**Hand-over after the visit: loader for small headings**

The customer is a contractor who drives narrow headings in metal mines. After each blast his men still clear the rock by hand, under a fresh roof. He wants a remote-controlled tracked overshot loader: it drives its bucket into the pile and throws the rock back over itself into a car standing behind. We would build 60 a year.

What he needs:

- It works in a heading 2.0 m wide and 2.2 m high, and that includes the whole swing of the bucket.
- The bucket holds 0.20 m³, up to 400 kg of rock. He counts on 35 m³ an hour.
- His cars have a rim 1.2 m above the floor.
- It climbs 20° ramps with a full bucket, and stays put when stopped there.
- It rides in a cage with a floor of 2.7 by 1.6 m that lifts 4.2 t. On the way it passes under pipes at 1.6 m. The bucket is down for both.
- Supply is a trailing cable, 380 V, 50 Hz, three-phase, with a five-pole 63 A connector to IEC 60309. The feeder allows motors of 20.5 kW in all.
- The operator stands 5 to 20 m away. If the radio fails, he must still be able to drive the machine out.
- A stop or a power cut must leave a full bucket hanging where it is.

The place is wet and dusty, the rock is sharp, and some of it falls on the machine. There is no firedamp. The mine's own fitters will look after it underground, with hand tools and a hoist.

Our shop cuts, folds and welds steel plate, with a small machine shop beside it. The press brake can't fold deep channels, and long castings don't fit on the mill.

# The design

I start with the loads. 0.20 m³ of broken rock at 2,000 kg/m³ is the 400 kg. 35 m³/h means 175 buckets an hour, or 20.6 s for each. I plan on a machine of 3,700 kg. On a 20° ramp it needs (3,700 + 400) × 9.81 × sin 20° = 13.8 kN. Its push into the pile ends where the tracks slip, at about 3,700 × 9.81 × 0.8 = 29 kN.

**A full swing under a 2.2 m roof**

The bucket has to turn about 175° and finish with its hood's edge at the rear of the machine, higher than the car's rim. Arms on a fixed pivot are the simple answer. For the same start and finish, that pivot sits 0.9 m above the floor with the tooth tips 1.43 m from it. They would pass at 2.34 m, which is in the roof.

So the arms become rockers that roll backwards along rails on the deck. The turning point starts low at the front and travels to the rear, and the tooth tips peak at about 1.94 m. The rim is a logarithmic spiral. Its radius is 71.5 mm at first contact, which favours force in the pile, and grows to about 1.1 m at the end, which favours speed.

Friction alone won't keep a wet rim in register, and a toothed rack would pack with muck. I use seven round pegs of 52 mm in each rail, and notches of 33 mm radius in the rim, so there is 7 mm of play all round. The rocker plates are 25 mm S355. A 10 mm tread of wear steel brings the rim to the rail's width of 35 mm. The bucket's floor, lip, wings and teeth are wear steel; its hood and cheeks are S355.

**Pulling the rocker over**

The pull is about 1.5 m long. A hydraulic cylinder with that stroke is over 3 m long when extended, longer than the cage. A chain on a reel takes the same stroke inside the frame.

I give the lift 13 kW and leave 7.5 kW for travel, which uses up the 20.5 kW. Two spur stages, 27/97 and 17/79, make 16.7:1. The motor's rated 85 N m becomes 1,420 N m at the reel, or 14.9 kN in the chain's first layer at 95.5 mm. An inverter allows 212 N m for break-out, which is 37 kN. The chain's line passes 0.43 m from the first contact point and the tooth tips are 0.815 m ahead of it, so the teeth lift with about 19.5 kN before the rocker's own weight.

A bucket that jams would stop the rotor dead, so a clutch in the oil slips at 860 N m on the layshaft. That is 860 × 79/17 / 0.0955 = 42 kN in the chain, whose strength is 347 kN. Shared between the two bearings beside the reel, that puts about 27 kN on the outer unit; the gearbox's bearings carry the rest and the gear's own force.

The motor has a spring brake of 150 N m. I estimate that a full bucket needs about 50 N m at worst, still to be tested. Lowering is powered, and a feeler under the reel stops it if the chain sags.

**Stopping it again**

Two shock absorbers of 4.5 kJ each meet the rocker at 158° and stop it within 100 mm, a mean of 45 kN each if they are fully used. The rocker's energy there, and the heat of 175 strokes an hour, are still to be worked out against their limits. They push the rocker's head forward, which would kick the rim over its pegs. A stud on each rim therefore comes down behind a horn on the deck. The gap there is about 5 mm when the buffers touch, less than the pegs' play.

**On the ground**

Steel track chain of 101.6 mm pitch is stock in the mini-excavator trade. I weld steel shoes 300 mm wide to it, which sharp rock doesn't cut. Electric travel motors would need two more inverters, and pushing at a standstill is normal duty here. Hydraulic drives can stall against a relief valve, so I choose those. The ramp asks for 13.8 / 2 × 0.204 = 1.41 kN m at each sprocket, rolling resistance aside; the drive gives 1.9 rated and 5.0 at most, well above the ramp's need, and its brake holds 2.4.

Reversing loads both runs at the idler: 2 × 1,900 / 0.204 = 18.6 kN. The recoil spring is caged at about 21 kN, so the idler stays still at rated torque.

**Where everything goes**

The rocker and its bucket need the room above the deck. The lift motor, gearbox and reel lie below it, between frame walls of 20 mm plate. The motor is longer than the bay allows, so its cowl sits in a notch of the left wall, under a guard. Oil tank, pump and valves go in a cabinet over the left track, and the switchgear in a dust-tight box on rubber mounts over the right one. The inverter's cold plate sheds its heat to a sink outside. Hoses and cables cross under the deck through slots in the walls, and lie in steel trays above the tracks.

**Making 60 a year**

Nearly everything is laser- or flame-cut plate, folded where the brake can reach, and welded. The track beams are too deep to fold in one, so each is two halves welded along the top. Of our own pieces, only the idlers and the gearbox case are cast. The case is too long for the mill, so its joint face and bearing seats need one set-up on a larger boring mill, at a supplier still to be found; so do those of its cover, which is longer still. The shoes, 62 a machine and 3,720 a year, justify a forging die. Gears are hobbed and case-hardened. Drives, pump, valves, chains, rolling bearings, shock absorbers and switchgear are bought.

**Putting it together**

Frame and running gear come first. The lift unit is lowered in as one, then the tracks are closed, and the rear wall and deck are bolted on over measured shims. Guide roller, buffers, side plates, cabinet and switch box follow; then the rocker is set on its pegs, and the lock bar is stowed last. Underground, the rear wall unbolts to reach the reel, and a hatch in it gives access to the limit switch. Grease through a hatch in the beam tightens the track. A lock bar holds the bucket up for work beneath it.

**Against the customer's list**

- Heading: met, 1.94 m at the highest and 1,372 mm wide.
- Bucket, 0.20 m³ and 400 kg: the drive is sized for it, but the volume is missed. From the bucket's inside I estimate 0.16 m³ struck and 0.18 m³ heaped. The bucket must grow, and its swing and weight be worked out again; the filling is to be tested.
- 35 m³/h: to be tested. Two metres of travel at 0.25 m/s take 8 s, and I estimate 5.6 s for lift and lowering, which leaves 7 s for filling.
- Car rim at 1.2 m: the hood's edge ends at 1.42 m, so it clears. The throw is to be tested.
- Ramp of 20°: met for pull and brakes. Grip, and balance during a throw, are to be tested.
- Cage and pipes: met on size, with 2,375 × 1,372 mm and 1,415 mm high. The 3,700 kg is only planned; parts and oil must be summed, and the machine weighed, against the 4.2 t.
- Supply: met at rated load, with 13 + 7.5 kW and the connector asked for. The current at break-out is to be tested.
- Radio at 5 to 20 m: to be tested underground.
- Driving out without radio: planned, by a pendant. The model has its gland and the wiring up to there, but not yet the pendant, its lead outside or the coupler. Push buttons on the switch box would put him under the fresh roof beside a moving track, with 2,000 − 1,372 = 628 mm for both sides together. So the box has only a stop button, and a lead leaves its rear end and lies strapped to the trailing cable, with a coupler 10 m behind the machine. There he plugs in the pendant, which has 10 m of lead of its own, and takes over with its key. He can stand 10 + 10 = 20 m away and bring the machine 5 m toward him, which leaves it 10 − 5 = 5 m short of the coupler; then he stops it and carries coupler and cable further back, clear of the tracks.
- Bucket held after a stop: missed in mid-throw, otherwise to be tested. The brake has three times the estimated torque, but in mid-throw the bucket can fly on, since a chain only pulls. Before release the rocker itself needs a brake that holds it back on a stop or a power cut, tried with a full bucket. Still to be worked out are where it can grip a rocker that rolls as it turns, and a force that stops the throw without kicking the rim off its pegs. The model doesn't have this brake yet.
- Water, dust, falling rock, and service with hand tools: to be tested.

Some weak spots stay open:

- At the end of the swing the hood falls only 5° to the rear, so the rock leaves by its own speed, and sticky lumps may stay behind. If they do, the hood needs a steeper end.
- The lip is 980 mm wide and the tracks 1,372 mm, so the operator must clear a path in overlapping passes, which the trial of 35 m³/h must include.
- With both relief valves open the pumps ask for 23.2 L/min × 21 MPa = 8.1 kW before losses, more than their motor's rating, and pushing at a standstill is normal duty. The relief valves must be set lower, and the push worked out again.
- Reversing at full torque pushes the idler back to its stop. That torque must be limited, or the chain shown to stay on its sprocket with 2 × 20 = 40 mm of slack.
- The hose tray runs a few millimetres above the left track and will collect muck. It must sit higher or get a scraper.
- The lift motor comes out only with the whole lift unit, after the deck and the left track are off. The customer must be asked if his fitters can do that underground; if not, the motor needs its own way out.

design.py (build123d, millimetres) builds the pieces and their assembly, and ends with product, the parts list, where each made piece names the folder of its shop programs. Its other words: bodies: what moves as one, the first standing still; joins: how the copies of a body hold; joints: a tree, each at 0 in the pose drawn; stops: copies that meet at the end of a range; loops: pins that close a linkage; couples: gears, screws, belts and cables; followers: pushed along until they touch; rolls: how it runs on the floor; springs: their two ends; cables: drawn only; order: each copy with the way it comes from, and how far; show: about six seconds of the product at work; along: threaded on before the wire is fixed; digs: goes into the ground; carries: the load of its use; yearly: how many are made in a year; spec: the ratings, loads, sizes and flows of such a product; drives: what moves each axis; tools: tool points with their payload; tolerances: datums, sizes and fits that matter, by piece. Part 1 of 6:

FILE: design.py
"""Remote-controlled crawler overshot loader, 0.20 m3. The bucket points to -x; left is -y."""

import math
from functools import cache

from build123d import *


FRONT, REAR, LEFT, RIGHT, UP, DOWN = (-1, 0, 0), (1, 0, 0), (0, -1, 0), (0, 1, 0), (0, 0, 1), (0, 0, -1)
SIDES = (-1, 1)
ABOVE, BELOW = (Align.CENTER, Align.CENTER, Align.MIN), (Align.CENTER, Align.CENTER, Align.MAX)

# Threads: coarse pitch, clearance hole, hexagon across flats, height of bolt head and of nut
PITCH = {4: 0.7, 5: 0.8, 6: 1, 8: 1.25, 10: 1.5, 12: 1.75, 16: 2, 24: 3}
CLEAR = {4: 4.5, 5: 5.5, 6: 6.6, 8: 9, 10: 11, 12: 13.5, 16: 17.5}
FLATS = {4: 7, 6: 10, 8: 13, 10: 16, 12: 18, 16: 24, 18: 24, 20: 24, 24: 36, 27: 32, 32: 36, 36: 55}
HEAD = {6: 4, 8: 5.3, 10: 6.4, 12: 7.5, 16: 10}
NUT = {8: 6.8, 10: 8.4, 12: 10.8, 16: 14.8, 18: 6, 20: 3, 24: 21.5, 32: 4, 36: 18}
WASHER = {8: (8.4, 16, 1.6), 12: (13, 24, 2.5), 16: (17, 30, 3)}  # ISO 7089: bore, outside, thickness
NIPPLE = (8, 1, 5.5)  # DIN 71412 grease nipple: thread, pitch, length
PAN_HEAD = {4: (8, 3.1), 5: (9.5, 3.7), 6: (12, 4.6), 8: (16, 6)}
CAP_HEAD = {6: (10, 5), 10: (16, 8), 12: (18, 10), 16: (24, 14)}  # ISO 4762: head and key
SMALL_PORT, LARGE_PORT = (18, 1.5), (27, 2)  # ISO 9974 oil ports, thread and pitch

# Base frame
FRAME_FRONT, FRAME_REAR, FRAME_IN, WALL_T, WEB_T, FRONT_WALL_T, CROSS_WALL_T, REAR_WALL_T = -700, 630, 351, 20, 25, 80, 50, 40
BELLY_Z, FLOOR_Z, WALL_TOP, DECK_Z = 85, 110, 525, 550  # belly plate's height
FRAME_OUT = FRAME_IN + WALL_T
HOSE_SLOTS, HOSE_SLOT_Z = ((-370, -175), (170, 290)), (415, 610)  # ways for hoses and cables
DECK_FRONT, DECK_REAR, DECK_HALF = -720, 640, 375
DECK_BOLT_Y = (-250, -90, 90, 250)
SHIM_T, REAR_WALL_PLAY, PLUG_WAY, MOTOR_WAY = 2, 1, 40, 280  # the rear wall unbolts and opens the way to the reel
REAR_HATCH, REAR_HATCH_SIZE, REAR_WINDOW = (-235, 318), (190, 290, 8), (160, 220)  # behind the limit switch, for setting its cams
REAR_HATCH_BOLTS = [(a * 70, b * 128) for a in SIDES for b in SIDES]
NOSE_T, NOSE_CHEEK_T = 40, 4  # the shoes pass cheek and deck at 11, and float 6.5 at the idler
OUTRIGGER_X, OUTRIGGER_Z = (-505, -365, -170, 149), (125, 295)
COWL_GUARD, COWL_FLANGE_T, COWL_END_T, COWL_BOLTS = (160, 8, 63), 4, 6, [(s * 185, 60) for s in SIDES]  # inside radius, thickness, width; it stands on the last two outriggers
COUPLER_Z, COUPLER_REACH, CABLE_EYE = 240, 60, (180, 460)

# Track: 101.6 pitch mini-excavator chain with welded two-grouser shoes
TRACK_Y, TRACK_PITCH, LINKS, TRACK_PHASE = 536, 101.6, 31, 0.65
LINK_RAIL, LINK_PAD, LINK_GAP, LINK_T, BUSH_D = 28, 36, 40, 18, 32
SHOE_W, SHOE_L, SHOE_T, GROUSER_H, GROUSER_APART, DRAFT = 300, 96, 8, 18, 68, 7
PIN_Z = GROUSER_H + SHOE_T + LINK_PAD
TEETH, SPROCKET_T, SPROCKET_RECESS, SPROCKET_X = 25, 25, (345, 5), 444
SPROCKET_R = TRACK_PITCH / 2 / math.sin(2 * math.pi / TEETH)  # two teeth to a pitch
SPROCKET_Z = PIN_Z + SPROCKET_R
IDLER_TREAD, IDLER_FLANGE, IDLER_RIM, IDLER_W, IDLER_HUB = 156, 164, 134, 76, (104, 110)
IDLER_SEAL, SEAL_SINK = (60, 80, 8), 12  # a lip seal on a hard collar shuts each end of the hub
IDLER_R = math.hypot(IDLER_TREAD + LINK_RAIL, TRACK_PITCH / 2)
IDLER_Z = PIN_Z + IDLER_R
IDLER_WRAP = math.pi / 2 / math.asin(TRACK_PITCH / 2 / IDLER_R)  # in pitches
IDLER_X = SPROCKET_X - (LINKS - TEETH / 4 - IDLER_WRAP) / 2 * TRACK_PITCH
SKID_X, SKID_Z = -150, 412
ROLLER_X, ROLLER_D, ROLLER_END = (-285, -80, 125), 94, 42
ROLLER_Z = PIN_Z + LINK_RAIL + ROLLER_D / 2
BEAM_FRONT, BEAM_REAR, BEAM_W, BEAM_T, BEAM_R, BEAM_LOW, BEAM_TOP = -590, 215, 180, 10, 12, 116, 322
IDLER_SLOT_R = 30  # corners of the slot for the idler, where its side thrust bends the beam
BEAM_IN, BEAM_Y = BEAM_W / 2 - BEAM_T, TRACK_Y - BEAM_W / 2
HATCH, HATCH_SIZE, HATCH_SCREWS, DOUBLER = (102, 246), (180, 108), 152, (-372, 246)
DOUBLER_SIZE, BEAM_RIB, BEAM_BAND = (325, 92, 6), (305, 12, 4), (18, 180, 6)
PIN_D, BUSH_OD, BUSH_L, BUSH_FLANGE = 40, 48, 35, (60, 4)  # one bronze bush serves idlers, guide roller and yoke
FORK_T, FORK_H, FORK_L, FORK_HALF, FORK_PLAY, BRIDGE_T, GUIDE_W = 20, 70, 220, BEAM_IN - 2.5, 2, 25, 20
# The spring is caged on its rod at 21 kN, and gives 30 at the end of the recoil; a grease cylinder moves the whole cage, 20 back and 55 forward
RECOIL_SPRING, RECOIL, SEAT_T, SEAT_SPIGOT, SEAT_SOCKET = (22, 110, 8, 328, 280), 20, 16, 40, (27, 6)  # wire, outside, coils, free, fitted
RECOIL_STEM, RECOIL_THREAD_L, SLACKEN = 30, 29, 20
ADJUSTER, ADJUSTER_RAM, ADJUSTER_FLANGE_T, ADJUSTER_BOLTS = (60, 125), (40, 105), 10, [(s * 44, 0) for s in SIDES]  # diameter and length of barrel and bore; 240 bar at the end of the recoil
GREASE_VALVE, GREASE_VALVE_AT = (10, 1, 8, 25), 100  # thread, pitch, its length, the hexagon's length
SEAT_X = IDLER_X + FORK_L + BRIDGE_T + RECOIL_SPRING[4]
BULKHEAD_X = SEAT_X + SEAT_T + SLACKEN + ADJUSTER_FLANGE_T  # the grease valve points at the hatch, for gun and socket

# Travel drive of the 4 t class
DRIVE_SPIGOT, DRIVE_PCD, DRIVE_BOLTS, DRIVE_PLATE_T = 180, 220, 9, 25
DRIVE_SEAT, DRIVE_FLATS, DRIVE_ROOM, DRIVE_MOUTH = 392, (165, 180), 280, 140  # the guard that carries the drive's plate: outside, its front flat and the others, inside, the hoses' way
PLATE_PCD, PLATE_ANGLES = 346, (25, 60, 120, 145)  # the plate's screws stand clear of the hub's flange
HUB_D, HUB_PCD, HUB_BOLTS, HUB_END, HUB_PLUG = 250, 285, 12, 222, (22, 82)  # oil plugs: diameter, and radius on which they stand
HUB_SEAT = TRACK_Y - SPROCKET_T / 2 - BEAM_Y
DRIVE_PORTS = [(-60, y, -58) for y in (-36, 0, 36)]

# Side plates on their guide frames
SIDE_FRONT, SIDE_REAR, SIDE_LOW, SIDE_TOP, SIDE_OUT, SIDE_T, GUIDE_T = -675, 640, 668, 1360, 372, 15, 20
SIDE_BOLTS = [(-652, 740 + 148.5 * k) for k in range(4)] + [(-652 + 319 * k, 1334) for k in range(5)] + [(624, z) for z in (740, 1037)]
CHEEK_BOLTS = [(x, z) for x in (-626, -14, 600) for z in (572, 632)]
LOCK_HOLE, LOCK_D = (-625, 961), 44
LOCK_STOWED, LOCK_L = (580, 712), 2 * SIDE_OUT + 8  # in the lock holes the bar holds the rocker at 19 degrees, for travel and service; it is drawn stowed

# Rocker: its rim is a logarithmic spiral, so that the spiral's pole climbs a straight line while the rim rolls on the rail
RAIL_Z, RAIL_W, RAIL_REAR = 590, 35, 560
RIM_START, RIM_R, CLIMB, LIFT = -695, 71.5, 42, 175  # first contact, rolling radius there, the pole's slope, the swing
GROWTH = math.tan(math.radians(CLIMB))
POLE_H = RIM_R / (1 + GROWTH ** 2)
POLE = (RIM_START - GROWTH * POLE_H, RAIL_Z + POLE_H)
PEG_D, NOTCH_R = 52, 33
PEG_RUN = [-17 + 236 * k for k in (0, 0.5, 1, 2, 3, 4, 5)]  # half a pitch where the rim is tight, so that a peg always holds
ROCKER_IN, ROCKER_T, TREAD_T, TREAD_DEPTH = 302, 25, 10, 72
ROCKER_Y, RAIL_Y = ROCKER_IN + ROCKER_T / 2, ROCKER_IN + ROCKER_T - RAIL_W / 2
LEG_FOOT, LEG_SHIN = (-831, 58), (-812, 300)
ROCKER_NOSE = [(-1305, 1280), (-1317, 1254)]
ROCKER_EDGE = [(-1290, 1212, 8), (-1324, 1102), (-1218, 1016, 20), (-1059, 908, 8), (-994, 688), (-946, 688), (-959, 368, 60),
               (-938, 58, 18), LEG_FOOT, LEG_SHIN, (-800, 415, 30), (-748, 530, 20), (-745, 592)]
ROCKER_WINDOWS = [[(-1178, 1202, 18), (-1080, 1188, 200), (-957, 1140, 28), (-1056, 986, 32), (-1216, 1105, 24)],
                  [(-880, 1090, 34), (-787, 1032, 200), (-712, 946, 24), (-922, 881, 34), (-976, 940, 26)]]
ROCKER_HOLES = [(-1253, 1150), (-743, 800), (-717, 655), (-878, 432)]
CROSS_TUBE, CROSS_TUBE_AT = (114.3, 12.5), (-850, 790)
STUD_ANGLE, HORN_T, HORN_GAP = 170, 25, 5  # a stud on each rim comes down behind a horn on the deck, so that the buffers can't kick the rim over its pegs
STUD_TAIL, STUD_LAND = (176.5, 9), 9  # its tail ends at this angle of the rim, with this radius; room for a 7 mm fillet weld
HORN = [(160, DECK_Z), (359, DECK_Z), (318, 700, 20), (298, 715, 15), (262, 715, 20), (160, 575, 10)]
RUB_STRIP, RUB_LEAD = (100, 8), (20, 2)  # height, thickness; angle and land of its lead-in

# Sprung yoke, which cushions the chain
YOKE, EYE, ANCHOR = (-1315, 986), (-1171, 945), (-1292, 1055)
LUG_T, YOKE_D, YOKE_ARM_T, YOKE_ARM_Y, EYE_R, EYE_W, ANCHOR_T = 25, 80, 20, ROCKER_IN - 45, 30, 19, 25
YOKE_HALF = ROCKER_IN - LUG_T - BUSH_FLANGE[1] - 1
ROD_Y, ROD_LEAN, BRACKET_T, CAP_T, YOKE_SWING = YOKE_ARM_Y - (YOKE_ARM_T + EYE_W) / 2 - 0.5, 56, 20, 8, 7
YOKE_SPRING, STOP_SLEEVE, MIDDLE_LUG_T = (10, 56, 8, 155, 140), (26.9, 4), 8  # the springs give from 8 kN in the chain, and the sleeves stop them at 20
CHAIN_PITCH, CHAIN_H, CHAIN_W, CHAIN_LEAF, CHAIN_PIN_D = 31.75, 30.2, 63.6, 5, 11.11  # leaf chain BL1066 (ISO 4347 LH2066), laced 6 x 6; a leaf with its play
ANCHOR_GAP, ANCHOR_HOLE, LUG_Y = 51.6, 11.5, (-29.1, -10, 10, 29.1)  # each end of the chain is an inner link, ten leaves wide
CHAIN_PIN_L, CHAIN_PIN_THREAD, CHAIN_NUT_H = 101.6, (7.938, 1.411, 12.7), 9.5  # shoulder screw 7/16 x 4 with 5/16-18: thread, pitch, length
GUIDE_ROLLER, GUIDE_ROLLER_SIZE, CHAIN_WAY, STAND_T = (105, 880), (160, 200, 90), CHAIN_W + 3, 25  # tread of five pitches as ISO 4347 asks, flanges, width
CHAIN_MOUTH = 78  # the flanges flare to this, and gather the chain as it comes back onto the roller
PIN_GRIP, FLAG_REACH, FLAG_T = GUIDE_ROLLER_SIZE[2] + 2 * BUSH_FLANGE[1] + 1 + 2 * STAND_T, 55, 10

# Buffers: two shock absorbers stop the rocker from 158 degrees on, and their springs start it on its way back
BUFFER_X, BUFFER_Y, BUFFER_Z, BUFFER_HEAD, HEAD_SINK, BUFFER_STROKE = 466, 148, 917, 16, 30, 100
BUFFER_SPRING, BUFFER_SLEEVE, BUFFER_GUIDE = (14, 156, 4.5, 276, 256), (115, 100, 146), (99.7, 80)  # sleeve and guide: outside, bore; the sleeve's length
ABSORBER, ABSORBER_ROD, ABSORBER_NUT = (64, 2, 191), 20, (76, 9.5)  # thread, pitch, length of the body
BUFFER_BAR, BUFFER_END, SHELF_T = (210, 16), (50, 25), 16
BUFFER_BAR_X, ABSORBER_X = BUFFER_X + BUFFER_HEAD + BUFFER_SPRING[4], BUFFER_X + BUFFER_HEAD + BUFFER_STROKE + 2

# Bucket
BUCKET_FLOOR, BUCKET_T, FLOOR_T, HEEL_X, HEEL_R = 24, 12, 16, -846, 64
HOOD_ROOT, HOOD_SLOPE, HOOD_TIP, HOOD_HALF, HOOD_STRIP = (-1020, 366), 10, -1600, ROCKER_IN + 6, (60, 12)
CHEEK_CURL, WING_CURL, CREASE_FOOT = (185, 45), (480, 36), -1258  # radius and angle with which the sides widen past the side plates
MOUTH_EDGE = [(-1286, BUCKET_FLOOR), (-1270, 84, 60), (-1332, 160, 200), (-1500, 245, 200), (-1585, 345, 120)]
LIP_T, LIP_BACK, LIP_EDGE, LIP_BEVEL, LIP_LAND = 20, -1240, [(-1440, 160), (-1330, 490)], 35, 4
TOOTH_Y, TOOTH_T, TOOTH_ROOT, GUSSET_T = [148 * k for k in range(-3, 4)], 25, 58, 20

# Lift gearbox: 27/97 and 17/79 teeth, 16.7 : 1
FIRST_STAGE, SECOND_STAGE, BACKLASH = (3, 27, 97), (4, 17, 79), 0.15  # module, pinion, wheel
REEL_X, GEAR_Z = 380, (FLOOR_Z + WALL_TOP) / 2
LAY_X = REEL_X - SECOND_STAGE[0] * sum(SECOND_STAGE[1:]) / 2
MOTOR_X = LAY_X - FIRST_STAGE[0] * sum(FIRST_STAGE[1:]) / 2
MOTOR_Y, COVER_T, CASE_DEPTH, CASE_WALL, CASE_FLANGE, CASE_DRAFT, CASE_BACK = 160, 32, 118, 12, (36, 18), 1.5, 150
JOINT_Y = MOTOR_Y + COVER_T
CASE_ROOM = [(0, 170), (LAY_X - REEL_X, 158), (MOTOR_X - REEL_X, 56)]  # centre and radius round each gear
CASE_FLATS = 400  # the cast flange keeps 7 from belly plate and deck
COVER_FRONT, COVER_REAR, COVER_FEET, COVER_TOPS = -565, 207, (-500, -270, -40, 170), (-240, 160)
SHACKLE_HOLES, SHACKLE_D = [(178, -148), (178, 148), (-535, -170)], 20
BEARING_Y, WHEEL_Y, PINION_Y = (196, 306), (240, 302), (237, 304)
LAY_BEARING, OUT_BEARING = (45, 85, 20.75, 19, 16), (70, 125, 26.25, 24, 21)  # 30209 and 30214: bore, outside, width, cone, cup
LAY_SEAT, WHEEL_SEAT, REEL_SEAT, SHAFT_RELIEF, SHAFT_COLLAR, LAY_SHIM = 50, 75, 65, 68, 82, (55, 1)
SHRINK, REEL_SHRINK, CONE_FIT, CUP_FIT, PILOT_PLAY, TRACK_UNDER = 0.06, 0.08, 0.03, 0.03, 0.15, 0.1  # on the diameter; the last comes off the track of a lip seal
LAY_KEY, WHEEL_KEY, REEL_KEY, MOTOR_KEY = (14, 9, 36, 5.5), (20, 12, 56, 7.5), (18, 11, 100, 7), (12, 8, 90, 5)  # DIN 6885: width, height, length, depth in the shaft
MOTOR_FLANGE, MOTOR_SPIGOT, MOTOR_PCD, MOTOR_SHAFT, MOTOR_BODY = (350, 18), 250, 300, (42, 110), (258, 562)  # IEC 160MR, B5: flange and shaft of size 160 on the body of size 132; the length is with brake and cowl
SEAL, OIL_PLUG, OIL_PLUG_AT = (70, 85, 8), (16, 1.5, 10), 70  # DIN 906 plug: thread, pitch, length; its place from the joint face
# The lay wheel is gripped between two linings in the oil, and slips at 860 N m: 240 at the motor, 42 kN in the chain's first layer
CLUTCH_SPRING, CLUTCH_LINING = (102, 200, 5.5, 12.5, 7.25), (161, 230, 1.5)  # bore, outside, thickness; the DIN 2093 C spring's free and fitted height
CLUTCH_DRUM, CLUTCH_BOSS, CLUTCH_FLANGE_T, CLUTCH_WEB, WEB_CORNER, CLUTCH_PLATE_T, CLUTCH_WEAR = 160, 68, 8, (236, 9), 2, 5, 1
RETAINER, RETAINER_PCD, RETAINER_SINK, CLUTCH_DOWEL, CLUTCH_DOWEL_PCD = (116, 8), 86, 13.5, (10, 24), 130
REEL_HUB, REEL_FLANGE, DEAD_TURN_R = (GUIDE_ROLLER_SIZE[0], 120), (350, 16), 95.5
REEL_GAP = CHAIN_PIN_L - 2 * REEL_FLANGE[1]
UNIT_H, UNIT_BOLTS, UNIT_FLANGE, PEDESTAL = 69.7, 149, (187, 22), (220, 32)  # UCF213
PEDESTAL_Y = -REEL_HUB[1] / 2 - UNIT_H
PEDESTAL_FEET = (-70, 70)
LIMIT_BOX, LIMIT_FLANGE, LIMIT_BOLTS, DRIVER_R = (80, 80, 120), (124, 8), [(a * 50, b * 50) for a in SIDES for b in SIDES], 20  # geared cam switch on the reel shaft's end
SPRING_PIN_D, DRIVER_L, DRIVER_SUNK = 8, 36, 18
SLACK_AT, SLACK_BOX, SLACK_SCREWS = (-26, 154), (40, 100, 40), [(-15, -42), (15, 18)]  # EN 50041 switch on the pedestal, head down
FEELER, FEELER_AT, FEELER_SWING = (6, 145), 32, 17  # its rod lies across under the reel, where slack chain sags onto it

# Hydraulic cabinet on the left
CAB_FRONT, CAB_REAR, CAB_FACE, CAB_LOW, CAB_TOP, CAB_T, CAB_R = -585, 532, -660, 652, 1304, 5, 6
CAB_X, CAB_Y, CAB_DEPTH = (CAB_FRONT + CAB_REAR) / 2, (CAB_FACE - SIDE_OUT) / 2, -CAB_FACE - SIDE_OUT
BACK_T, DOOR_T, DOOR_FRAME_T, LID_T, RIM_T, DOOR_SEAM, DOOR_POST, DOOR_GAP = 6, 4, 8, 6, 10, 976, -252, 2
BACK_Y = -SIDE_OUT - BACK_T
LID_BOLTS = [(CAB_X + 149 * (k - 2.5), -394) for k in range(6)] + [(CAB_X + s * 538, y) for s in SIDES for y in (-394, -512, -628)]
HANDRAIL_Y, HANDRAIL = -475, (906, 96, 18, 40)  # span, height of its centre line, rod, bend radius
VENT_X, VENT_TOP, VENT_STEP, VENT_D = [CAB_X + 380 * k for k in (-1, 0, 1)], 1230, 26.5, 9
VENT_ROWS = [(0,), (-14, 14), (-62, -27, 0, 27, 62), (-75, -47, -13, 13, 47, 75), (-89, -61, -33, 0, 33, 61, 89), (-102, -74, -46, -23, 22, 42, 61, 80, 102),
             (-115, -87, -58, -36, 9, 30, 51, 71, 92, 115), (-127, -99, -71, -48, -4, 18, 40, 62, 85, 106, 127)]
UPPER_SCREWS, LOWER_SCREWS = [(CAB_X + s * 532, 998) for s in SIDES], [(-229, 947), (CAB_X + 532, 947)]
HINGE_D, HINGE_L, HINGE_GAP = 10, 90, 7  # each door ends at its hinges' axis, so that it swings clear of the frame
UPPER_HINGES, LOWER_HINGES = [(CAB_X + s * 290, CAB_TOP - HINGE_GAP) for s in SIDES], [(x, CAB_LOW + CAB_T + HINGE_GAP) for x in (-62, 345)]
RATING_PLATE, RATING_AT = (195, 130, 1), (-11, 910)
RIVETS = [(RATING_AT[0] + a * (RATING_PLATE[0] / 2 - 8), RATING_AT[1] + b * (RATING_PLATE[1] / 2 - 8)) for a in SIDES for b in SIDES]
TRAY_Z, TRAY_BACK, TRAY_POSTS, TRAY_POST_W, POST_SCREW = 536, -400, (-157, 258), 38, 17
POST_SCREW_Z = (TRAY_Z + CAB_T + POST_SCREW, CAB_LOW - POST_SCREW)
TRAY_LINE = [(-465, CAB_LOW - CAB_T / 2), (-408, CAB_LOW - CAB_T / 2), (-366, TRAY_Z + CAB_T / 2), (462, TRAY_Z + CAB_T / 2), (462, CAB_LOW - CAB_T / 2), (516, CAB_LOW - CAB_T / 2)]
TRAY_BOLTS = [(x, y) for x in (-448, 496) for y in (-450, -600)]
LEAK_ELBOW, LEAK_Z, LEAK_REACH, HOSE_SLEEVE, SLEEVE_CLAMPS = (-345, -625), 610, 85, (30, 19, 350), (-280, 30)  # the left drive's leak oil hose; its sleeve: outside, bore, length
CAB_BOLTS = [(-190, 715), (460, 715), (-500, 992), (-120, 992)]
FRONT_LAMP, LAMP_GUARD, GUARD_T = (CAB_Y, 865), (48, 186, 124), 4  # guard: depth, height, width
GUARD_BOLTS = [(FRONT_LAMP[0] + a * 40, FRONT_LAMP[1] + b * 113) for a in SIDES for b in SIDES]
REAR_LAMP, LAMP_BARREL, LAMP_FLANGE, LAMP_BEZEL, LAMP_PCD, GLASS = (CAB_Y, 1205), (124, 104, 58), (175, 12), (168, 10), 148, (116, 8)
LAMP_SCREWS, LAMP_CABLE_Y, PUMP_CABLE, FLOOR_SLOT = (-32, 32), -535, (301, -540), (*HOSE_SLOTS[0], -495, -395)

PUMP_Z, PUMP_MOTOR_X, PUMP_MOTOR, PUMP_FLANGE = 895, 190, (258, 415), (200, 165, 130)  # IEC 132, B14: flange, bolt circle, spigot
PUMP_BRACKET_T, BELL_L, SAE_A = 10, 132, (82.55, 106.4)  # SAE A pilot and hole spacing
COUPLING = (65, 35, 20)  # jaw coupling 28/38: outside, length of a hub, gap between the hubs
SET_SCREWS = [(62, 10), (120, 20)]  # M8: place from the motor's face, length
PUMP_X = PUMP_MOTOR_X - PUMP_BRACKET_T - BELL_L
BRACKET_BOLTS = [(x, PUMP_Z + s * 88) for x in (75, 125) for s in SIDES]
PUMP_SHAFTS, PUMP_KEY, PUMP_BODY, PUMP_PORTS = ((38, 80), (19.05, 32)), (10, 8, 70, 5), (86, 100, 190), (-43, -123)
TANK_X, TANK_Z, TANK_DEPTH, TANK_T, TANK_EAR, BOSS = (-390, 488), (1050, 1255), 262, 5, 32, (42, 16)
TANK_BOLTS, TANK_EAR_END = [(x, TANK_Z[1] + 17) for x in (-340, -130, 430)] + [(x, TANK_Z[0] - 17) for x in (-290, -130, 130)], 160
BREATHER, SUCTION, TANK_DRAIN, PUMP_INLET = (40, -580), (-355, -585), (-200, -600), (-45, CAB_Y)
TANK_RETURN, OIL_LEVEL, FILLER = (-450, 1222), (-608, 1195), (-540, 1160)  # on the tank's front, behind the upper door; the return filter lies above the oil
NECK, NECK_RAKE, NECK_LEAN, FILLER_PORT, FILLER_BOSS = (48.3, 3.2, 90), 45, 20, (42, 1.5), 54  # the filler's tube: outside, wall, length; it leans toward the door
TANK_PIPE, RETURN_PIPE, SUCTION_PIPE = (30, 2, 60), (515, 45, 175), (65, 90, 225)  # outside, wall, bend radius; first leg, angle, second leg: both end near the middle, and stay under oil on 25 degrees
BAFFLE_X, BAFFLE_GAP, STRAINER = 90, 45, (64, 120)
CLEAN_OUT, CLEAN_OUT_SIZE, TANK_COVER = (50, 1155), (400, 110), (460, 170)  # reaches the strainer and both sides of the baffle
COVER_SCREWS = [(86 * (k - 2.5), s * 70) for k in range(6) for s in SIDES] + [(s * 215, 0) for s in SIDES]
VALVE_X, VALVE_Z, VALVE_SIZE = -275, 800, (200, 120, 110)
VALVE_COLUMNS, VALVE_ROWS = [VALVE_X + 50 * (k - 1.5) for k in range(4)], (-413, -463)
VALVE_PORTS = [(x, VALVE_ROWS[0]) for x in VALVE_COLUMNS[:3]] + [(x, VALVE_ROWS[1]) for x in VALVE_COLUMNS[2:0:-1]] + [(VALVE_COLUMNS[3], y) for y in VALVE_ROWS]  # right drive, left drive, pumps
VALVE_BOLTS = [(VALVE_X + a * 70, VALVE_Z + 55 + b * 35) for a in SIDES for b in SIDES]
FITTING_L, ELBOW_STAND, COCK_L, NIPPLE_HEX = {18: 60, 27: 75}, 45, 60, 12  # how far a hose end of each thread, an elbow, the ball valve and the double nipple stand out
HOSE, WIDE_HOSE = (16, 65), (24, 90)  # outside and least bend radius: SAE 100R17 DN10, 210 bar; EN 854 2TE DN16

# Switch box on the right
BOX_FRONT, BOX_REAR, BOX_BACK, BOX_FACE, BOX_LOW, BOX_TOP, BOX_T, BOX_R = -587, 532, 422, 629, 700, 1350, 3, 4
BOX_X, BOX_Z, BOX_FRAME_T = (BOX_FRONT + BOX_REAR) / 2, (BOX_LOW + BOX_TOP) / 2, 5
GASKET_T, GASKET_SET, WELD_BUSH = 5, 3.5, (14, 16)  # the foam is squeezed until door and inlet bear on blind bushes
SEAL_T, SEAL_SET = 2, 1.6  # flat rubber, free and squeezed
BOX_SIZE = (BOX_REAR - BOX_FRONT + 2 * BOX_T, BOX_TOP - BOX_LOW)
STILE = 170  # the frame is wider at the front, and carries the stop button and the antenna there, far from the throw
BOX_DOOR, BOX_DOOR_X = (BOX_SIZE[0] - STILE, BOX_SIZE[1]), BOX_X + STILE / 2
BOX_MOUNTS = [(BOX_DOOR_X + a * 415, BOX_Z + b * 250) for a in SIDES for b in SIDES]
BOX_SCREWS = [(180 * (k - 2.5), s * 310) for k in range(6) for s in SIDES] + [(a * (BOX_DOOR[0] / 2 - 15), b * 104) for a in SIDES for b in SIDES]
PANEL_SIZE, PANEL_T, PANEL_STAND = (770, 520), 6, 15
PANEL_Y = BOX_BACK + BOX_T + PANEL_STAND + PANEL_T
PANEL_POSTS = [(BOX_DOOR_X + a * 365, BOX_Z + b * 240) for a in SIDES for b in SIDES]
# The inverter's cold plate lies on the box's back wall, with paste, and a heat sink outside: 180 W in the mean of a 16 s cycle warm it by 36 K, and the other 105 W the box's air by 9 K
INVERTER_AT, SINK_SIZE, SINK_FINS, SINK_Z = (-90, 1140), (400, 35, 10), (25, 12, 3), 1100  # sink: length, depth, base; fins: count, pitch, thickness
SWITCHGEAR = {  # place on the panel; width, height, depth
    "Breaker": ((310, 1130), (75, 130, 70)), "Control breaker": ((237, 1130), (54, 90, 75)), "Phase relay": ((190, 1130), (23, 90, 100)), "Main contactor": ((130, 1130), (75, 127, 119)),
    "Lift inverter": (INVERTER_AT, (260, 205, 181)), "Pump breaker": ((-264, 1130), (45, 97, 97)), "Pump starter": ((-264, 880), (45, 135, 92)),
    "Power supply": ((310, 880), (63, 125, 113)), "Brake contactor": ((252, 880), (45, 77, 95)), "Radio receiver": ((160, 880), (130, 150, 65))}
BOARD, BOARD_AT, BOARD_STAND = (220, 100, 1.6), (-40, 890), 10
BOARD_HOLES = [(x, s * 43) for x in (-104, 0, 104) for s in SIDES]
GLANDS = {32: [(-195, 490), (-264, 490)], 20: [(-221, 550), (-240, 595), (-282, 550), (360, 450), (-45, 575)]}  # lift motor, pump motor; valves, lamps, limit switch, earth, braking resistor
EARTHS, FRAME_EARTH = [(385, 1020), (360, 860), (-228, 1010), (-298, 1010)], (305, 686)  # on the panel: inlet, frame, lift motor, pump motor; on the side plate
STOP_BUTTON, PENDANT_GLAND = (-530, 1280), (555, 800)  # the gland is in the rear end, so that the pendant's lead leaves with the trailing cable
ANTENNA, INLET, INLET_FLANGE, INLET_HOOD = (-495, 900), (525, 1225), 120, (145, 160, 140)  # hood: reach, width, height
INLET_SCREWS = [(INLET[0] + a * 48, INLET[1] + b * 48) for a in SIDES for b in SIDES]
CABLE_TRAY_X, CABLE_TRAY_TOP, TRAY_COVER_Z = (-400, 420), BOX_LOW - 8, (590, 650)  # shuts all cables off from the track; the box moves freely above it
TRAY_COVER_BOLTS = [(x - s * (CAB_T + POST_SCREW), z) for s, x in zip(SIDES, CABLE_TRAY_X) for z in TRAY_COVER_Z]
RESISTOR, RESISTOR_EAR, RESISTOR_AT, TRAY_NOTCH = (400, 60, 30), (18, 3), (190, 575), (-300, HOSE_SLOTS[0][1], 16)
RESISTOR_SCREWS = [(RESISTOR_AT[0] + s * (RESISTOR[0] - RESISTOR_EAR[0]) / 2, RESISTOR_AT[1]) for s in SIDES]


def polar(r, angle, about=(0, 0)):
    return about[0] + r * math.cos(math.radians(angle)), about[1] + r * math.sin(math.radians(angle))


def ring(d, count, start=0):
    return [polar(d / 2, start + 360 * k / count) for k in range(count)]


def seen_from(origin, *points):
    """The points, measured from another origin; a corner's radius stays with it."""
    return [(p[0] - origin[0], p[1] - origin[1], *p[2:]) for p in points]


def put(x, y, z, way=UP, along=None):
    """A place whose own Z points that way."""
    return Plane((x, y, z), along or (RIGHT if abs(way[0]) == 1 else REAR), way).location


def lengthwise(y, thick, x=0, z=0):
    """The place of a plate that stands along the machine with its middle at y."""
    return put(x, y + thick / 2, z, LEFT)


def outward(side, x, y, z, along=None):
    return put(x, side * y, z, (0, side, 0), along)


def both_ends(z):
    """The two places so far from the middle of a round piece, facing outward."""
    return [put(0, 0, s * z, (0, 0, s)) for s in SIDES]


def outline(*corners, mode=Mode.ADD):
    """A polygon in the open sketch; a corner (x, y, r) is rounded."""
    face = Face(Wire.make_polygon([c[:2] for c in corners]))
    for x, y, r in (c for c in corners if len(c) > 2):
        face = face.fillet_2d(r, [face.vertices().sort_by_distance((x, y))[0]])
    add(face, mode=mode)


def field(x0, x1, y0, y1, r=0, mode=Mode.ADD):
    """A rectangle between four lines, in the open sketch."""
    outline(*[(x, y, r) if r else (x, y) for x, y in ((x0, y0), (x1, y0), (x1, y1), (x0, y1))], mode=mode)


def wrapped(*circles):
    """The face that a band wraps round circles (x, y, r), given anticlockwise."""
    pairs = list(zip(circles, circles[1:] + circles[:1]))
    normals = [math.degrees(math.atan2(b[1] - a[1], b[0] - a[0]) - math.acos((a[2] - b[2]) / math.dist(a[:2], b[:2]))) for a, b in pairs]
    edges = []
    for (a, b), before, after in zip(pairs, normals[-1:] + normals, normals):
        edges.append(Edge.make_three_point_arc(*[polar(a[2], before + f * ((after - before) % 360), a) for f in (0, 0.5, 1)]))
        edges.append(Edge.make_line(polar(a[2], after, a), polar(b[2], after, b)))
    return Face(Wire(edges))


def folded(line, thick, radius):
    """The section of a sheet that is bent along a middle line, with that inside radius."""
    points = [Vector(p) for p in line]
    ways = [(b - a).normalized() for a, b in zip(points, points[1:])]
    skins = []
    for side in SIDES:
        skin = []
        for p, u, v in zip(points, ways[:1] + ways, ways + ways[-1:]):
            spot, turn = p + (u + v).cross(Vector(UP)) * (side * thick / 2 / (1 + u.dot(v))), u.cross(v).Z
            skin.append((spot.X, spot.Y, radius + thick * (turn * side > 0)) if abs(turn) > 1e-6 else (spot.X, spot.Y))
        skins.append(skin)
    outline(*skins[0], *reversed(skins[1]))


def holes(points, d):
    """Round holes in the open sketch."""
    with Locations(*[tuple(p) for p in points]):
        Circle(d / 2, mode=Mode.SUBTRACT)


def bores(places, d, depth):
    """Holes in the open part, each from its place down that place's -Z."""
    with Locations(*places):
        Cylinder(d / 2, depth, align=BELOW, mode=Mode.SUBTRACT)


def blind_threads(places, d, depth):
    """Tapped holes, with the core drilled three pitches deeper."""
    core, drilled = d - PITCH[d], depth + 3 * PITCH[d]
    bores(places, d, depth)
    bores(places, core, drilled)
    with Locations(*[place * Pos(0, 0, -drilled) for place in places]):
        Cone(0, core / 2, 0.3 * core, align=BELOW, mode=Mode.SUBTRACT)


def turned(*steps, bore=0, edge=1):
    """The half section of a round piece in the open sketch: steps (diameter, from, to), with the ends and the bore chamfered."""
    skin = [point for d, a, b in steps for point in ((d / 2, a), (d / 2, b))]
    (r0, z0), (r1, z1) = skin[0], skin[-1]
    inside = [(bore / 2 + edge, z1), (bore / 2, z1 - edge), (bore / 2, z0 + edge), (bore / 2 + edge, z0)] if bore else [(0, z1), (0, z0)]
    outline((r0 - edge, z0), (r0, z0 + edge), *skin[1:-1], (r1, z1 - edge), (r1 - edge, z1), *inside)


def rim(angle, inset=0):
    """The point of the rim that touches the rail at this angle of lift, seen from the pole."""
    height = POLE_H * math.exp(GROWTH * math.radians(angle))
    return polar(GROWTH * height, angle, polar(height - inset, angle - 90))


def rim_angle(run):
    """The angle of lift at which the rim has rolled so far along the rail."""
    return math.degrees(math.log(1 + run * GROWTH / RIM_R) / GROWTH)


def climb(angle):
    """How far the pole has travelled at this angle of lift."""
    return POLE_H * (math.exp(GROWTH * math.radians(angle)) - 1) / math.sin(math.radians(CLIMB))


def lifted(point, angle):
    """Where a point of the rocker stands at this angle of lift."""
    x, z = seen_from(POLE, point)[0]
    return polar(math.hypot(x, z), math.degrees(math.atan2(z, x)) - angle, polar(climb(angle), CLIMB, POLE))


def track_pins():
    """The chain's pins in the side view: along the floor, round the sprocket, over the skid, round the idler."""
    sprocket, idler, skid = (SPROCKET_X, SPROCKET_Z), (IDLER_X, IDLER_Z), (SKID_X, SKID_Z + LINK_RAIL)
    straight = lambda a, b: (math.dist(a, b) / TRACK_PITCH, lambda f: (a[0] + f * (b[0] - a[0]), a[1] + f * (b[1] - a[1])))
    runs = [straight((IDLER_X, PIN_Z), (SPROCKET_X, PIN_Z)), (TEETH / 4, lambda f: polar(SPROCKET_R, 180 * f - 90, sprocket)),
            straight(polar(SPROCKET_R, 90, sprocket), skid), straight(skid, polar(IDLER_R, 90, idler)), (IDLER_WRAP, lambda f: polar(IDLER_R, 90 + 180 * f, idler))]
    pins, s = [], TRACK_PHASE
    for length, point in runs:
        while s < length and len(pins) < LINKS:
            pins.append(point(s / length))
            s += 1
        s -= length
    return pins


def link_places(pins):
    """The middle of each link between the pins, with X along it."""
    return [Location(((a[0] + b[0]) / 2, (a[1] + b[1]) / 2), math.degrees(math.atan2(b[1] - a[1], b[0] - a[0]))) for a, b in zip(pins, pins[1:])]


# ---------------------------------------------------------------- Base frame

COVER_MID, PEDESTAL_MID = MOTOR_Y + COVER_T / 2, PEDESTAL_Y - PEDESTAL[1] / 2
FRONT_WALL_BOLTS, REAR_WALL_BOLTS = [[(x, y) for y in DECK_BOLT_Y] for x in (FRAME_FRONT + FRONT_WALL_T / 2, FRAME_REAR - REAR_WALL_T / 2)]
PEDESTAL_BOLTS = [(REEL_X + x, PEDESTAL_MID) for x in PEDESTAL_FEET]
FOOT_BOLTS = [(REEL_X + x, COVER_MID) for x in COVER_FEET] + PEDESTAL_BOLTS + REAR_WALL_BOLTS
SHIMS = [(REEL_X + x, COVER_MID) for x in COVER_TOPS] + PEDESTAL_BOLTS + REAR_WALL_BOLTS
DECK_BOLTS, BAY_H, OIL_PLUG_WAY = FRONT_WALL_BOLTS + SHIMS, WALL_TOP - FLOOR_Z, (REEL_X, JOINT_Y + OIL_PLUG_AT)


def make_belly_plate():
    with BuildPart() as plate:
        with BuildSketch():
            field(FRAME_FRONT, DECK_REAR, -FRAME_OUT, FRAME_OUT)
            field(REEL_X - 110, REEL_X + 150, -50, 50, 25, Mode.SUBTRACT)  # grit falls out under the reel
            holes(FOOT_BOLTS, 18)
            holes([OIL_PLUG_WAY], PLUG_WAY)
        extrude(amount=FLOOR_Z - BELLY_Z)
    return plate.part


def frame_wall(motor):
    with BuildPart() as wall:
        with BuildSketch():
            field(FRAME_FRONT, FRAME_REAR, FLOOR_Z, WALL_TOP)
            for x0, x1 in HOSE_SLOTS:
                field(x0, x1, *HOSE_SLOT_Z, 20, Mode.SUBTRACT)
            holes([(SPROCKET_X, SPROCKET_Z)], DRIVE_SPIGOT)  # room for the travel motor's back
            holes([(MOTOR_X, GEAR_Z)], MOTOR_WAY if motor else 230)  # cooling air for the lift motor
            if motor:
                field(MOTOR_X - MOTOR_WAY / 2, MOTOR_X + MOTOR_WAY / 2, GEAR_Z, DECK_Z, mode=Mode.SUBTRACT)
                holes([(MOTOR_X + x, OUTRIGGER_Z[1] + z) for x, z in COWL_BOLTS], 12)
            holes([(x, ROLLER_Z) for x in ROLLER_X], 25)  # a key reaches the roller screws
        extrude(amount=WALL_T)
    return wall.part


def make_frame_wall():
    return frame_wall(False)


def make_motor_wall():
    """The lift motor's cowl is lowered into its notch."""
    return frame_wall(True)


def make_cowl_guard():
    """A rolled arch that keeps the track's muck off the lift motor's fan and brake; the air comes from below."""
    radius, thick, width = COWL_GUARD
    with BuildPart() as arch:
        with BuildSketch(Plane.XZ):
            field(radius, radius + thick, 0, width)
        revolve(axis=Axis.Z, revolution_arc=180)
    return arch.part


def make_cowl_flange():
    """Shuts the wall's notch above the arch."""
    half = [(200, 0), (200, 85, 20), (150, WALL_TOP - OUTRIGGER_Z[1] - 2, 8)]
    with BuildPart() as flange:
        with BuildSketch():
            outline(*half, *[(-x, *rest) for x, *rest in reversed(half)])
            holes([(0, 0)], 2 * COWL_GUARD[0])
            holes(COWL_BOLTS, CLEAR[12])
        extrude(amount=COWL_FLANGE_T)
    return flange.part


def make_cowl_end():
    outside = COWL_GUARD[0] + COWL_GUARD[1]
    with BuildPart() as end:
        with BuildSketch():
            Circle(outside)
            field(-outside, outside, -outside, 0, mode=Mode.SUBTRACT)
        extrude(amount=COWL_END_T)
    return end.part


def cross_wall(thick, bolts=()):
    with BuildPart() as wall:
        with BuildSketch():
            field(-FRAME_IN, FRAME_IN, 0, BAY_H)
        extrude(amount=thick)
        if bolts:
            blind_threads([put(y, BAY_H, thick / 2, RIGHT) for y in bolts], 16, 30)
    return wall.part


def make_front_wall():
    return cross_wall(FRONT_WALL_T, DECK_BOLT_Y)


REAR_WALL_EDGES = ((0, LEFT), (BAY_H - SHIM_T, RIGHT))


def make_rear_wall():
    """Bolted between belly plate and deck."""
    with BuildPart() as wall:
        with BuildSketch():
            field(REAR_WALL_PLAY - FRAME_IN, FRAME_IN - REAR_WALL_PLAY, 0, BAY_H - SHIM_T)
            with Locations((REAR_HATCH[0], REAR_HATCH[1] - FLOOR_Z)):
                RectangleRounded(*REAR_WINDOW, 25, mode=Mode.SUBTRACT)
                holes(REAR_HATCH_BOLTS, 12)
        extrude(amount=REAR_WALL_T)
        blind_threads([put(y, edge, REAR_WALL_T / 2, way) for y in DECK_BOLT_Y for edge, way in REAR_WALL_EDGES], 16, 30)
    return wall.part


def make_rear_hatch():
    with BuildPart() as hatch:
        with BuildSketch():
            RectangleRounded(*REAR_HATCH_SIZE[:2], 14)
            holes(REAR_HATCH_BOLTS, CLEAR[12])
        extrude(amount=REAR_HATCH_SIZE[2])
    return hatch.part


def make_deck_shim():
    """Chosen from 1 to 3 thick to fill the gap under the deck; only the middle size is drawn and made."""
    with BuildPart() as shim:
        with BuildSketch():
            RectangleRounded(40, COVER_T, 3)
            holes([(0, 0)], 18)
        extrude(amount=SHIM_T)
    return shim.part


def make_cable_eye():
    """Takes the grip of the trailing cable, so that its plug bears no pull."""
    with BuildPart() as eye:
        with BuildSketch():
            outline((0, -50), (80, -35, 30), (80, 35, 30), (0, 50))
            holes([(45, 0)], 30)
        extrude(amount=SHELF_T)
    return eye.part


def make_cross_wall():
    """Between the front outriggers."""
    return cross_wall(CROSS_WALL_T)


def make_nose_plate():
    """The rocker's leg rests on its pad, which takes the digging thrust."""
    pad = lambda z: (LEG_FOOT[0] + (LEG_SHIN[0] - LEG_FOOT[0]) * (z - LEG_FOOT[1]) / (LEG_SHIN[1] - LEG_FOOT[1]), z)
    with BuildPart() as plate:
        with BuildSketch():
            outline(*seen_from((FRAME_FRONT, FLOOR_Z), (FRAME_FRONT, FLOOR_Z), (FRAME_FRONT, 520), (-728, 520), (-792, 400, 80), (-775, 250, 20), pad(220), pad(FLOOR_Z)))
        extrude(amount=NOSE_T)
    return plate.part


def make_nose_cheek():
    with BuildPart() as cheek:
        with BuildSketch():
            outline((0, 0), (0, -320, 20), (185, -320, 20), (185, 0, 10))
        extrude(amount=NOSE_CHEEK_T)
    return cheek.part


def make_outrigger():
    with BuildPart() as plate:
        with BuildSketch():
            Rectangle(BEAM_Y - FRAME_OUT, OUTRIGGER_Z[1] - OUTRIGGER_Z[0])
        extrude(amount=WEB_T)
    return plate.part


def make_coupler_plate():
    with BuildPart() as plate:
        with BuildSketch():
            outline((0, -130), (COUPLER_REACH + 50, -70, 45), (COUPLER_REACH + 50, 70, 45), (0, 130))
            holes([(COUPLER_REACH, 0)], PIN_D + 0.4)
            holes([(COUPLER_REACH, FLAG_REACH)], 12)
        extrude(amount=STAND_T)
    return plate.part


def make_coupler_pin():
    with BuildPart() as pin:
        with BuildSketch(Plane.XZ):
            turned((PIN_D, -PIN_GRIP - 4, FLAG_T + 4), edge=2)
        revolve(axis=Axis.Z)
    return pin.part


GREASE_WAY = NIPPLE[0] - NIPPLE[1]
PIN_NIPPLE, PIN_OUTLET, PIN_WAY_L = Pos(0, 0, FLAG_T + 4), put(PIN_D / 2, 0, -PIN_GRIP / 2, REAR), FLAG_T + PIN_GRIP / 2 + 10


def grease_holes(place, depth):
    """A nipple's thread and the way on from it, in the open part."""
    bores([place * Pos(0, 0, 5)], NIPPLE[0], NIPPLE[2] + 7.5)
    bores([place], GREASE_WAY, depth)
    with Locations(place * Pos(0, 0, -depth)):
        Cone(0, GREASE_WAY / 2, 0.3 * GREASE_WAY, align=BELOW, mode=Mode.SUBTRACT)


def make_roller_pin():
    """Grease goes down its middle and out between the bushes."""
    with BuildPart() as pin:
        add(make_coupler_pin())
        grease_holes(PIN_NIPPLE, PIN_WAY_L)
        bores([PIN_OUTLET], 4, PIN_D / 2)
    return pin.part


def make_pin_flag():
    with BuildPart() as flag:
        with BuildSketch():
            add(wrapped((0, 0, 32), (FLAG_REACH, 0, 17)))
            holes([(0, 0)], PIN_D + 0.3)
            holes([(FLAG_REACH, 0)], CLEAR[12])
        extrude(amount=FLAG_T)
    return flag.part


# ---------------------------------------------------------------- Running gear

def beam_half(side):
    bend = BEAM_TOP - BEAM_T - BEAM_R
    with BuildPart() as beam:
        with BuildSketch(Plane.YZ.offset(BEAM_FRONT)):
            y, top = (BEAM_W - BEAM_T) / 2, BEAM_TOP - BEAM_T / 2
            folded([(side * y, 80), (side * y, top), (0, top)], BEAM_T, BEAM_R)
        extrude(amount=BEAM_REAR - BEAM_FRONT)
        with BuildSketch(Plane.XZ):
            outline((BEAM_FRONT, 142), (-535, 88), (-368, 88), (-360, BEAM_LOW), (BEAM_REAR, BEAM_LOW), (BEAM_REAR, BEAM_TOP + 1),
                    (BEAM_FRONT + 25, BEAM_TOP + 1), (BEAM_FRONT + 25, bend - 4), (BEAM_FRONT, bend - 29))
            holes([(x, 148) for x in (-520, -452, -384)], 20)  # plug welds of the track guides
            holes([(x, ROLLER_Z) for x in ROLLER_X], CLEAR[12])
            field(HATCH[0] - 62, HATCH[0] + 62, HATCH[1] - 32, HATCH[1] + 32, 12, Mode.SUBTRACT)
            holes([(HATCH[0] + s * HATCH_SCREWS / 2, HATCH[1]) for s in SIDES], 8)
        extrude(amount=BEAM_W, both=True, mode=Mode.INTERSECT)
        with BuildSketch(Plane.XY.offset(BEAM_TOP)):
            field(BEAM_FRONT - IDLER_SLOT_R, IDLER_X + IDLER_FLANGE + RECOIL + 5, -IDLER_W / 2 - 4, IDLER_W / 2 + 4, IDLER_SLOT_R)
        extrude(amount=-BEAM_T, mode=Mode.SUBTRACT)
        with Locations(*[outward(side, x, BEAM_W / 2, ROLLER_Z) for x in ROLLER_X]):
            Cone(0, 13.5, 13.5, align=BELOW, mode=Mode.SUBTRACT)  # countersinks for ISO 10642 M12
    return beam.part


def make_left_beam_half():
    return beam_half(-1)


def make_right_beam_half():
    return beam_half(1)


def beam_inside(low):
    """The beam's inside section above the idler's axis and down to low, in the open sketch."""
    top = BEAM_TOP - BEAM_T - IDLER_Z
    outline((-BEAM_IN, low - IDLER_Z), (BEAM_IN, low - IDLER_Z), (BEAM_IN, top - 14), (BEAM_IN - 14, top), (14 - BEAM_IN, top), (-BEAM_IN, top - 14))


def make_beam_end():
    with BuildPart() as plate:
        with BuildSketch():
            beam_inside(BEAM_LOW)
        extrude(amount=BEAM_T)
    return plate.part

def make_tension_bulkhead():
    with BuildPart() as plate:
        with BuildSketch():
            beam_inside(ROLLER_Z + 65)
            holes([(0, 0)], ADJUSTER[0] + 0.6)
            holes(ADJUSTER_BOLTS, CLEAR[10])
        extrude(amount=WEB_T)
    return plate.part


def make_track_guide():
    with BuildPart() as guide:
        with BuildSketch():
            outline((-70, 0), (-70, -68), (-18, -120), (145, -120), (185, -30), (185, 0))
        extrude(amount=GUIDE_W)
    return guide.part


def make_guide_bar():
    with BuildPart() as bar:
        Box(230, GUIDE_W, 10, align=ABOVE)
    return bar.part


def make_roller_saddle():
    """Sits on the end of a roller's axle, so that the screw only keeps it in place."""
    with BuildPart() as saddle:
        with BuildSketch():
            outline((-36, 0), (36, 0), (36, 45, 8), (-36, 45, 8))
            holes([(0, -0.2)], ROLLER_END + 0.4)
        extrude(amount=GUIDE_W)
    return saddle.part


def make_beam_doubler():
    with BuildPart() as plate:
        with BuildSketch():
            RectangleRounded(*DOUBLER_SIZE[:2], 12)
        extrude(amount=DOUBLER_SIZE[2])
    return plate.part


def make_beam_rib():
    with BuildPart() as rib:
        with BuildSketch():
            SlotOverall(*BEAM_RIB[:2])
        extrude(amount=BEAM_RIB[2])
    return rib.part


def make_beam_band():
    with BuildPart() as band:
        Box(*BEAM_BAND, align=ABOVE)
    return band.part


def make_beam_hatch():
    with BuildPart() as hatch:
        with BuildSketch():
            RectangleRounded(*HATCH_SIZE, 14)
            holes([(s * HATCH_SCREWS / 2, 0) for s in SIDES], CLEAR[8])
        extrude(amount=4)
    return hatch.part


def make_track_skid():
    with BuildPart() as skid:
        with BuildSketch():
            top, foot = SKID_Z - BEAM_TOP - BEAM_T / 2 - 0.2, BEAM_T / 2 * math.cos(math.pi / 4)
            folded([(-70 - top + foot, foot), (-70, top), (70, top), (70 + top - foot, foot)], BEAM_T, BEAM_R)
        extrude(amount=80)
    return skid.part


PLATE_SCREWS, GUARD_W = [polar(PLATE_PCD / 2, s * angle) for s in SIDES for angle in PLATE_ANGLES], BEAM_Y - DRIVE_PLATE_T - FRAME_OUT


def drive_seat():
    """The outline that the drive's plate and guard share, in the open sketch."""
    front, flat = DRIVE_FLATS
    Circle(DRIVE_SEAT / 2)
    field(-front, flat, -flat, flat, mode=Mode.INTERSECT)


def make_drive_plate():
    """Bolted to the travel drive on the bench; with track and sprocket off, the two come away outward as one."""
    with BuildPart() as plate:
        with BuildSketch():
            drive_seat()
            holes([(0, 0)], DRIVE_SPIGOT)
            holes(ring(DRIVE_PCD, DRIVE_BOLTS), CLEAR[12])
            holes(PLATE_SCREWS, CLEAR[16])
        extrude(amount=DRIVE_PLATE_T)
        chamfer(plate.edges().filter_by(GeomType.CIRCLE).filter_by(lambda e: e.radius == DRIVE_SPIGOT / 2), 1)
    return plate.part


def make_drive_guard():
    """A horseshoe round the travel motor, open to the front for its hoses; its lower arm takes the track's pull to the last outrigger."""
    tie = OUTRIGGER_X[-1] + WEB_T - SPROCKET_X
    with BuildPart() as guard:
        with BuildSketch():
            drive_seat()
            field(tie, 0, OUTRIGGER_Z[0] - SPROCKET_Z, 0)
            field(tie, 0, -DRIVE_MOUTH / 2, DRIVE_MOUTH / 2, mode=Mode.SUBTRACT)
            holes([(0, 0)], DRIVE_ROOM)
            holes(PLATE_SCREWS, 16)
        extrude(amount=GUARD_W)
    return guard.part


SHOE_SLOT, SHOE_HOLE, SHOE_HOLE_Y = (36, 12), 10, (-105, 0, 105)


def make_shoe_forging():
    with BuildPart() as shoe:
        with BuildSketch():
            RectangleRounded(SHOE_L, SHOE_W, 8)
        extrude(amount=SHOE_T, taper=DRAFT)
        with BuildSketch(Plane.XY.offset(SHOE_T)):
            with GridLocations(GROUSER_APART, 1, 2, 1):
                RectangleRounded(16, SHOE_W - 12, 6)
        extrude(amount=GROUSER_H, taper=DRAFT)
        fillet(shoe.edges().group_by(Axis.Z)[-1], 3)
        fillet([e for wire in shoe.faces().filter_by(Plane.XY).sort_by(Axis.Z)[1].inner_wires() for e in wire.edges()], 3)
    return shoe.part


def make_track_shoe():
    with BuildPart() as shoe:
        add(make_shoe_forging())
        with BuildSketch():
            with GridLocations(1, LINK_GAP + LINK_T, 1, 2):
                SlotOverall(*SHOE_SLOT)  # plug welds onto the links
            with Locations(*[(0, y) for y in SHOE_HOLE_Y]):
                Circle(SHOE_HOLE / 2)  # for a road pad's bolts, and to let mud out
        extrude(amount=SHOE_T, mode=Mode.SUBTRACT)
    return shoe.part


def make_track_chain():
    pins = track_pins()
    with BuildPart() as chain:
        with BuildSketch(Plane.XY.offset(LINK_GAP / 2)):
            with Locations(*link_places(pins + pins[:1])):
                outline((-50, 12), (-50, -12), (-34, -LINK_PAD), (34, -LINK_PAD), (50, -12), (50, 12), (41, LINK_RAIL - 0.1), (-41, LINK_RAIL - 0.1))
            with Locations(*pins):
                Circle(23)
            with Locations(*link_places(pins + pins[:1])):
                outline((-16, -22), (16, -22), (16, 4), (-16, 4), mode=Mode.SUBTRACT)
        extrude(amount=LINK_T)
        mirror(about=Plane.XY)
        with Locations(*pins):
            Cylinder(BUSH_D / 2, LINK_GAP)
            Cylinder(11, LINK_GAP + 2 * LINK_T + 3)
    return chain.part


def make_sprocket():
    pocket, half = BUSH_D / 2 + 0.1, 180 / TEETH
    flank = [polar(pocket, 180 - 62, (SPROCKET_R, 0)), polar(SPROCKET_R + 9, half - 1.1)]
    turn = lambda p, k, s=1: Vector(p[0], s * p[1]).rotate(Axis.Z, 2 * half * k)
    with BuildPart() as sprocket:
        with BuildSketch():
            with BuildLine():
                for k in range(TEETH):
                    ThreePointArc(turn(flank[0], k, -1), turn((SPROCKET_R - pocket, 0), k), turn(flank[0], k))
                    Polyline(turn(flank[0], k), turn(flank[1], k), turn(flank[1], k + 1, -1), turn(flank[0], k + 1, -1))
            make_face()
            holes([(0, 0)], HUB_D)
            holes(ring(HUB_PCD, HUB_BOLTS), CLEAR[12])
        extrude(amount=SPROCKET_T)
        bores([Pos(0, 0, SPROCKET_T)], *SPROCKET_RECESS)
    return sprocket.part


def make_idler_casting(stock=0):
    """With stock: as cast, with that much more on the hub's faces, and the hub still solid."""
    web, flange, lean = 9, LINK_GAP / 2 - 3, math.tan(math.radians(5))
    hub, hub_z, rim_z = IDLER_HUB[0] / 2, IDLER_HUB[1] / 2, IDLER_W / 2
    half = [(IDLER_FLANGE - lean * flange, flange), (IDLER_TREAD, flange), (IDLER_TREAD - 0.5, rim_z), (IDLER_RIM, rim_z, 3), (IDLER_RIM - lean * (rim_z - web), web, 8),
            (hub + lean * (hub_z - web), web, 8), (hub - lean * stock, hub_z + stock), (0, hub_z + stock)]
    with BuildPart() as idler:
        with BuildSketch(Plane.XZ):
            outline((IDLER_FLANGE, 0), *half, *[(p[0], -p[1], *p[2:]) for p in reversed(half)])
        revolve(axis=Axis.Z)
        for way in (UP, DOWN):
            with Locations(*[put(x, y, 0, way) for x, y in ring(184, 8)]):
                Cone(22, 22 + lean * web, web, align=ABOVE, mode=Mode.SUBTRACT)
    return idler.part


IDLER_NIPPLE, IDLER_WAY_L, IDLER_SINK = Pos(IDLER_HUB[0] / 2 + 2.5, 0, 24) * Rot(0, 58, 0), 43, (27, 7)  # countersink: diameter, at that height


def make_idler():
    with BuildPart() as idler:
        add(make_idler_casting())
        Cylinder(BUSH_OD / 2, IDLER_HUB[1], mode=Mode.SUBTRACT)
        bores(both_ends(IDLER_HUB[1] / 2), IDLER_SEAL[1], SEAL_SINK)
        grease_holes(IDLER_NIPPLE, IDLER_WAY_L)  # ends between the bushes
        with Locations(IDLER_NIPPLE * Pos(0, 0, IDLER_SINK[1])):
            Cone(0, IDLER_SINK[0] / 2, IDLER_SINK[0] / 2, align=BELOW, mode=Mode.SUBTRACT)
    return idler.part


def make_bronze_bush():
    """Its bore closes by the interference when it is pressed in, which leaves 0.1 of play."""
    with BuildPart() as bush:
        with BuildSketch(Plane.XZ):
            turned((BUSH_OD + SHRINK, -BUSH_L, 0), (BUSH_FLANGE[0], 0, BUSH_FLANGE[1]), bore=PIN_D + 0.1 + SHRINK, edge=0.5)
        revolve(axis=Axis.Z)
    return bush.part


ARM_MID, COLLAR_AT = FORK_HALF - FORK_T / 2, IDLER_HUB[1] / 2 - SEAL_SINK + BUSH_FLANGE[1] + 0.3
COLLAR_L = FORK_HALF - FORK_T - 0.7 - COLLAR_AT


def make_idler_axle():
    with BuildPart() as axle:
        with BuildSketch(Plane.XZ):
            turned((PIN_D, -FORK_HALF, FORK_HALF))
        revolve(axis=Axis.Z)
        bores([put(0, PIN_D / 2, s * ARM_MID, RIGHT) for s in SIDES], SPRING_PIN_D, PIN_D)
    return axle.part


def make_seal_collar():
    """Pressed on the axle: the seal's track, and the bush's thrust face."""
    with BuildPart() as collar:
        with BuildSketch(Plane.XZ):
            turned((IDLER_SEAL[0] - TRACK_UNDER, 0, COLLAR_L), bore=PIN_D - CONE_FIT, edge=0.8)
        revolve(axis=Axis.Z)
    return collar.part


ARM_PIN = put(0, FORK_H / 2, FORK_T / 2, RIGHT)


def make_fork_arm():
    """The track keeps the axle at the root of the slot; with the pin knocked out, the idler comes away whole."""
    slot = PIN_D / 2 + 0.15
    with BuildPart() as arm:
        with BuildSketch():
            outline((-45, -FORK_H / 2, 8), (FORK_L, -FORK_H / 2), (FORK_L, FORK_H / 2), (-45, FORK_H / 2, 8))
            holes([(-0.15, 0)], 2 * slot)
            field(-50, -0.15, -slot, slot, mode=Mode.SUBTRACT)
        extrude(amount=FORK_T)
        bores([ARM_PIN], SPRING_PIN_D, FORK_H)
    return arm.part


def make_fork_bridge():
    with BuildPart() as bridge:
        with BuildSketch():
            Rectangle(2 * FORK_HALF, FORK_H)
            Circle(RECOIL_SPRING[1] / 2)
            holes([(0, 0)], RECOIL_STEM + 0.6)
        extrude(amount=BRIDGE_T)
    return bridge.part
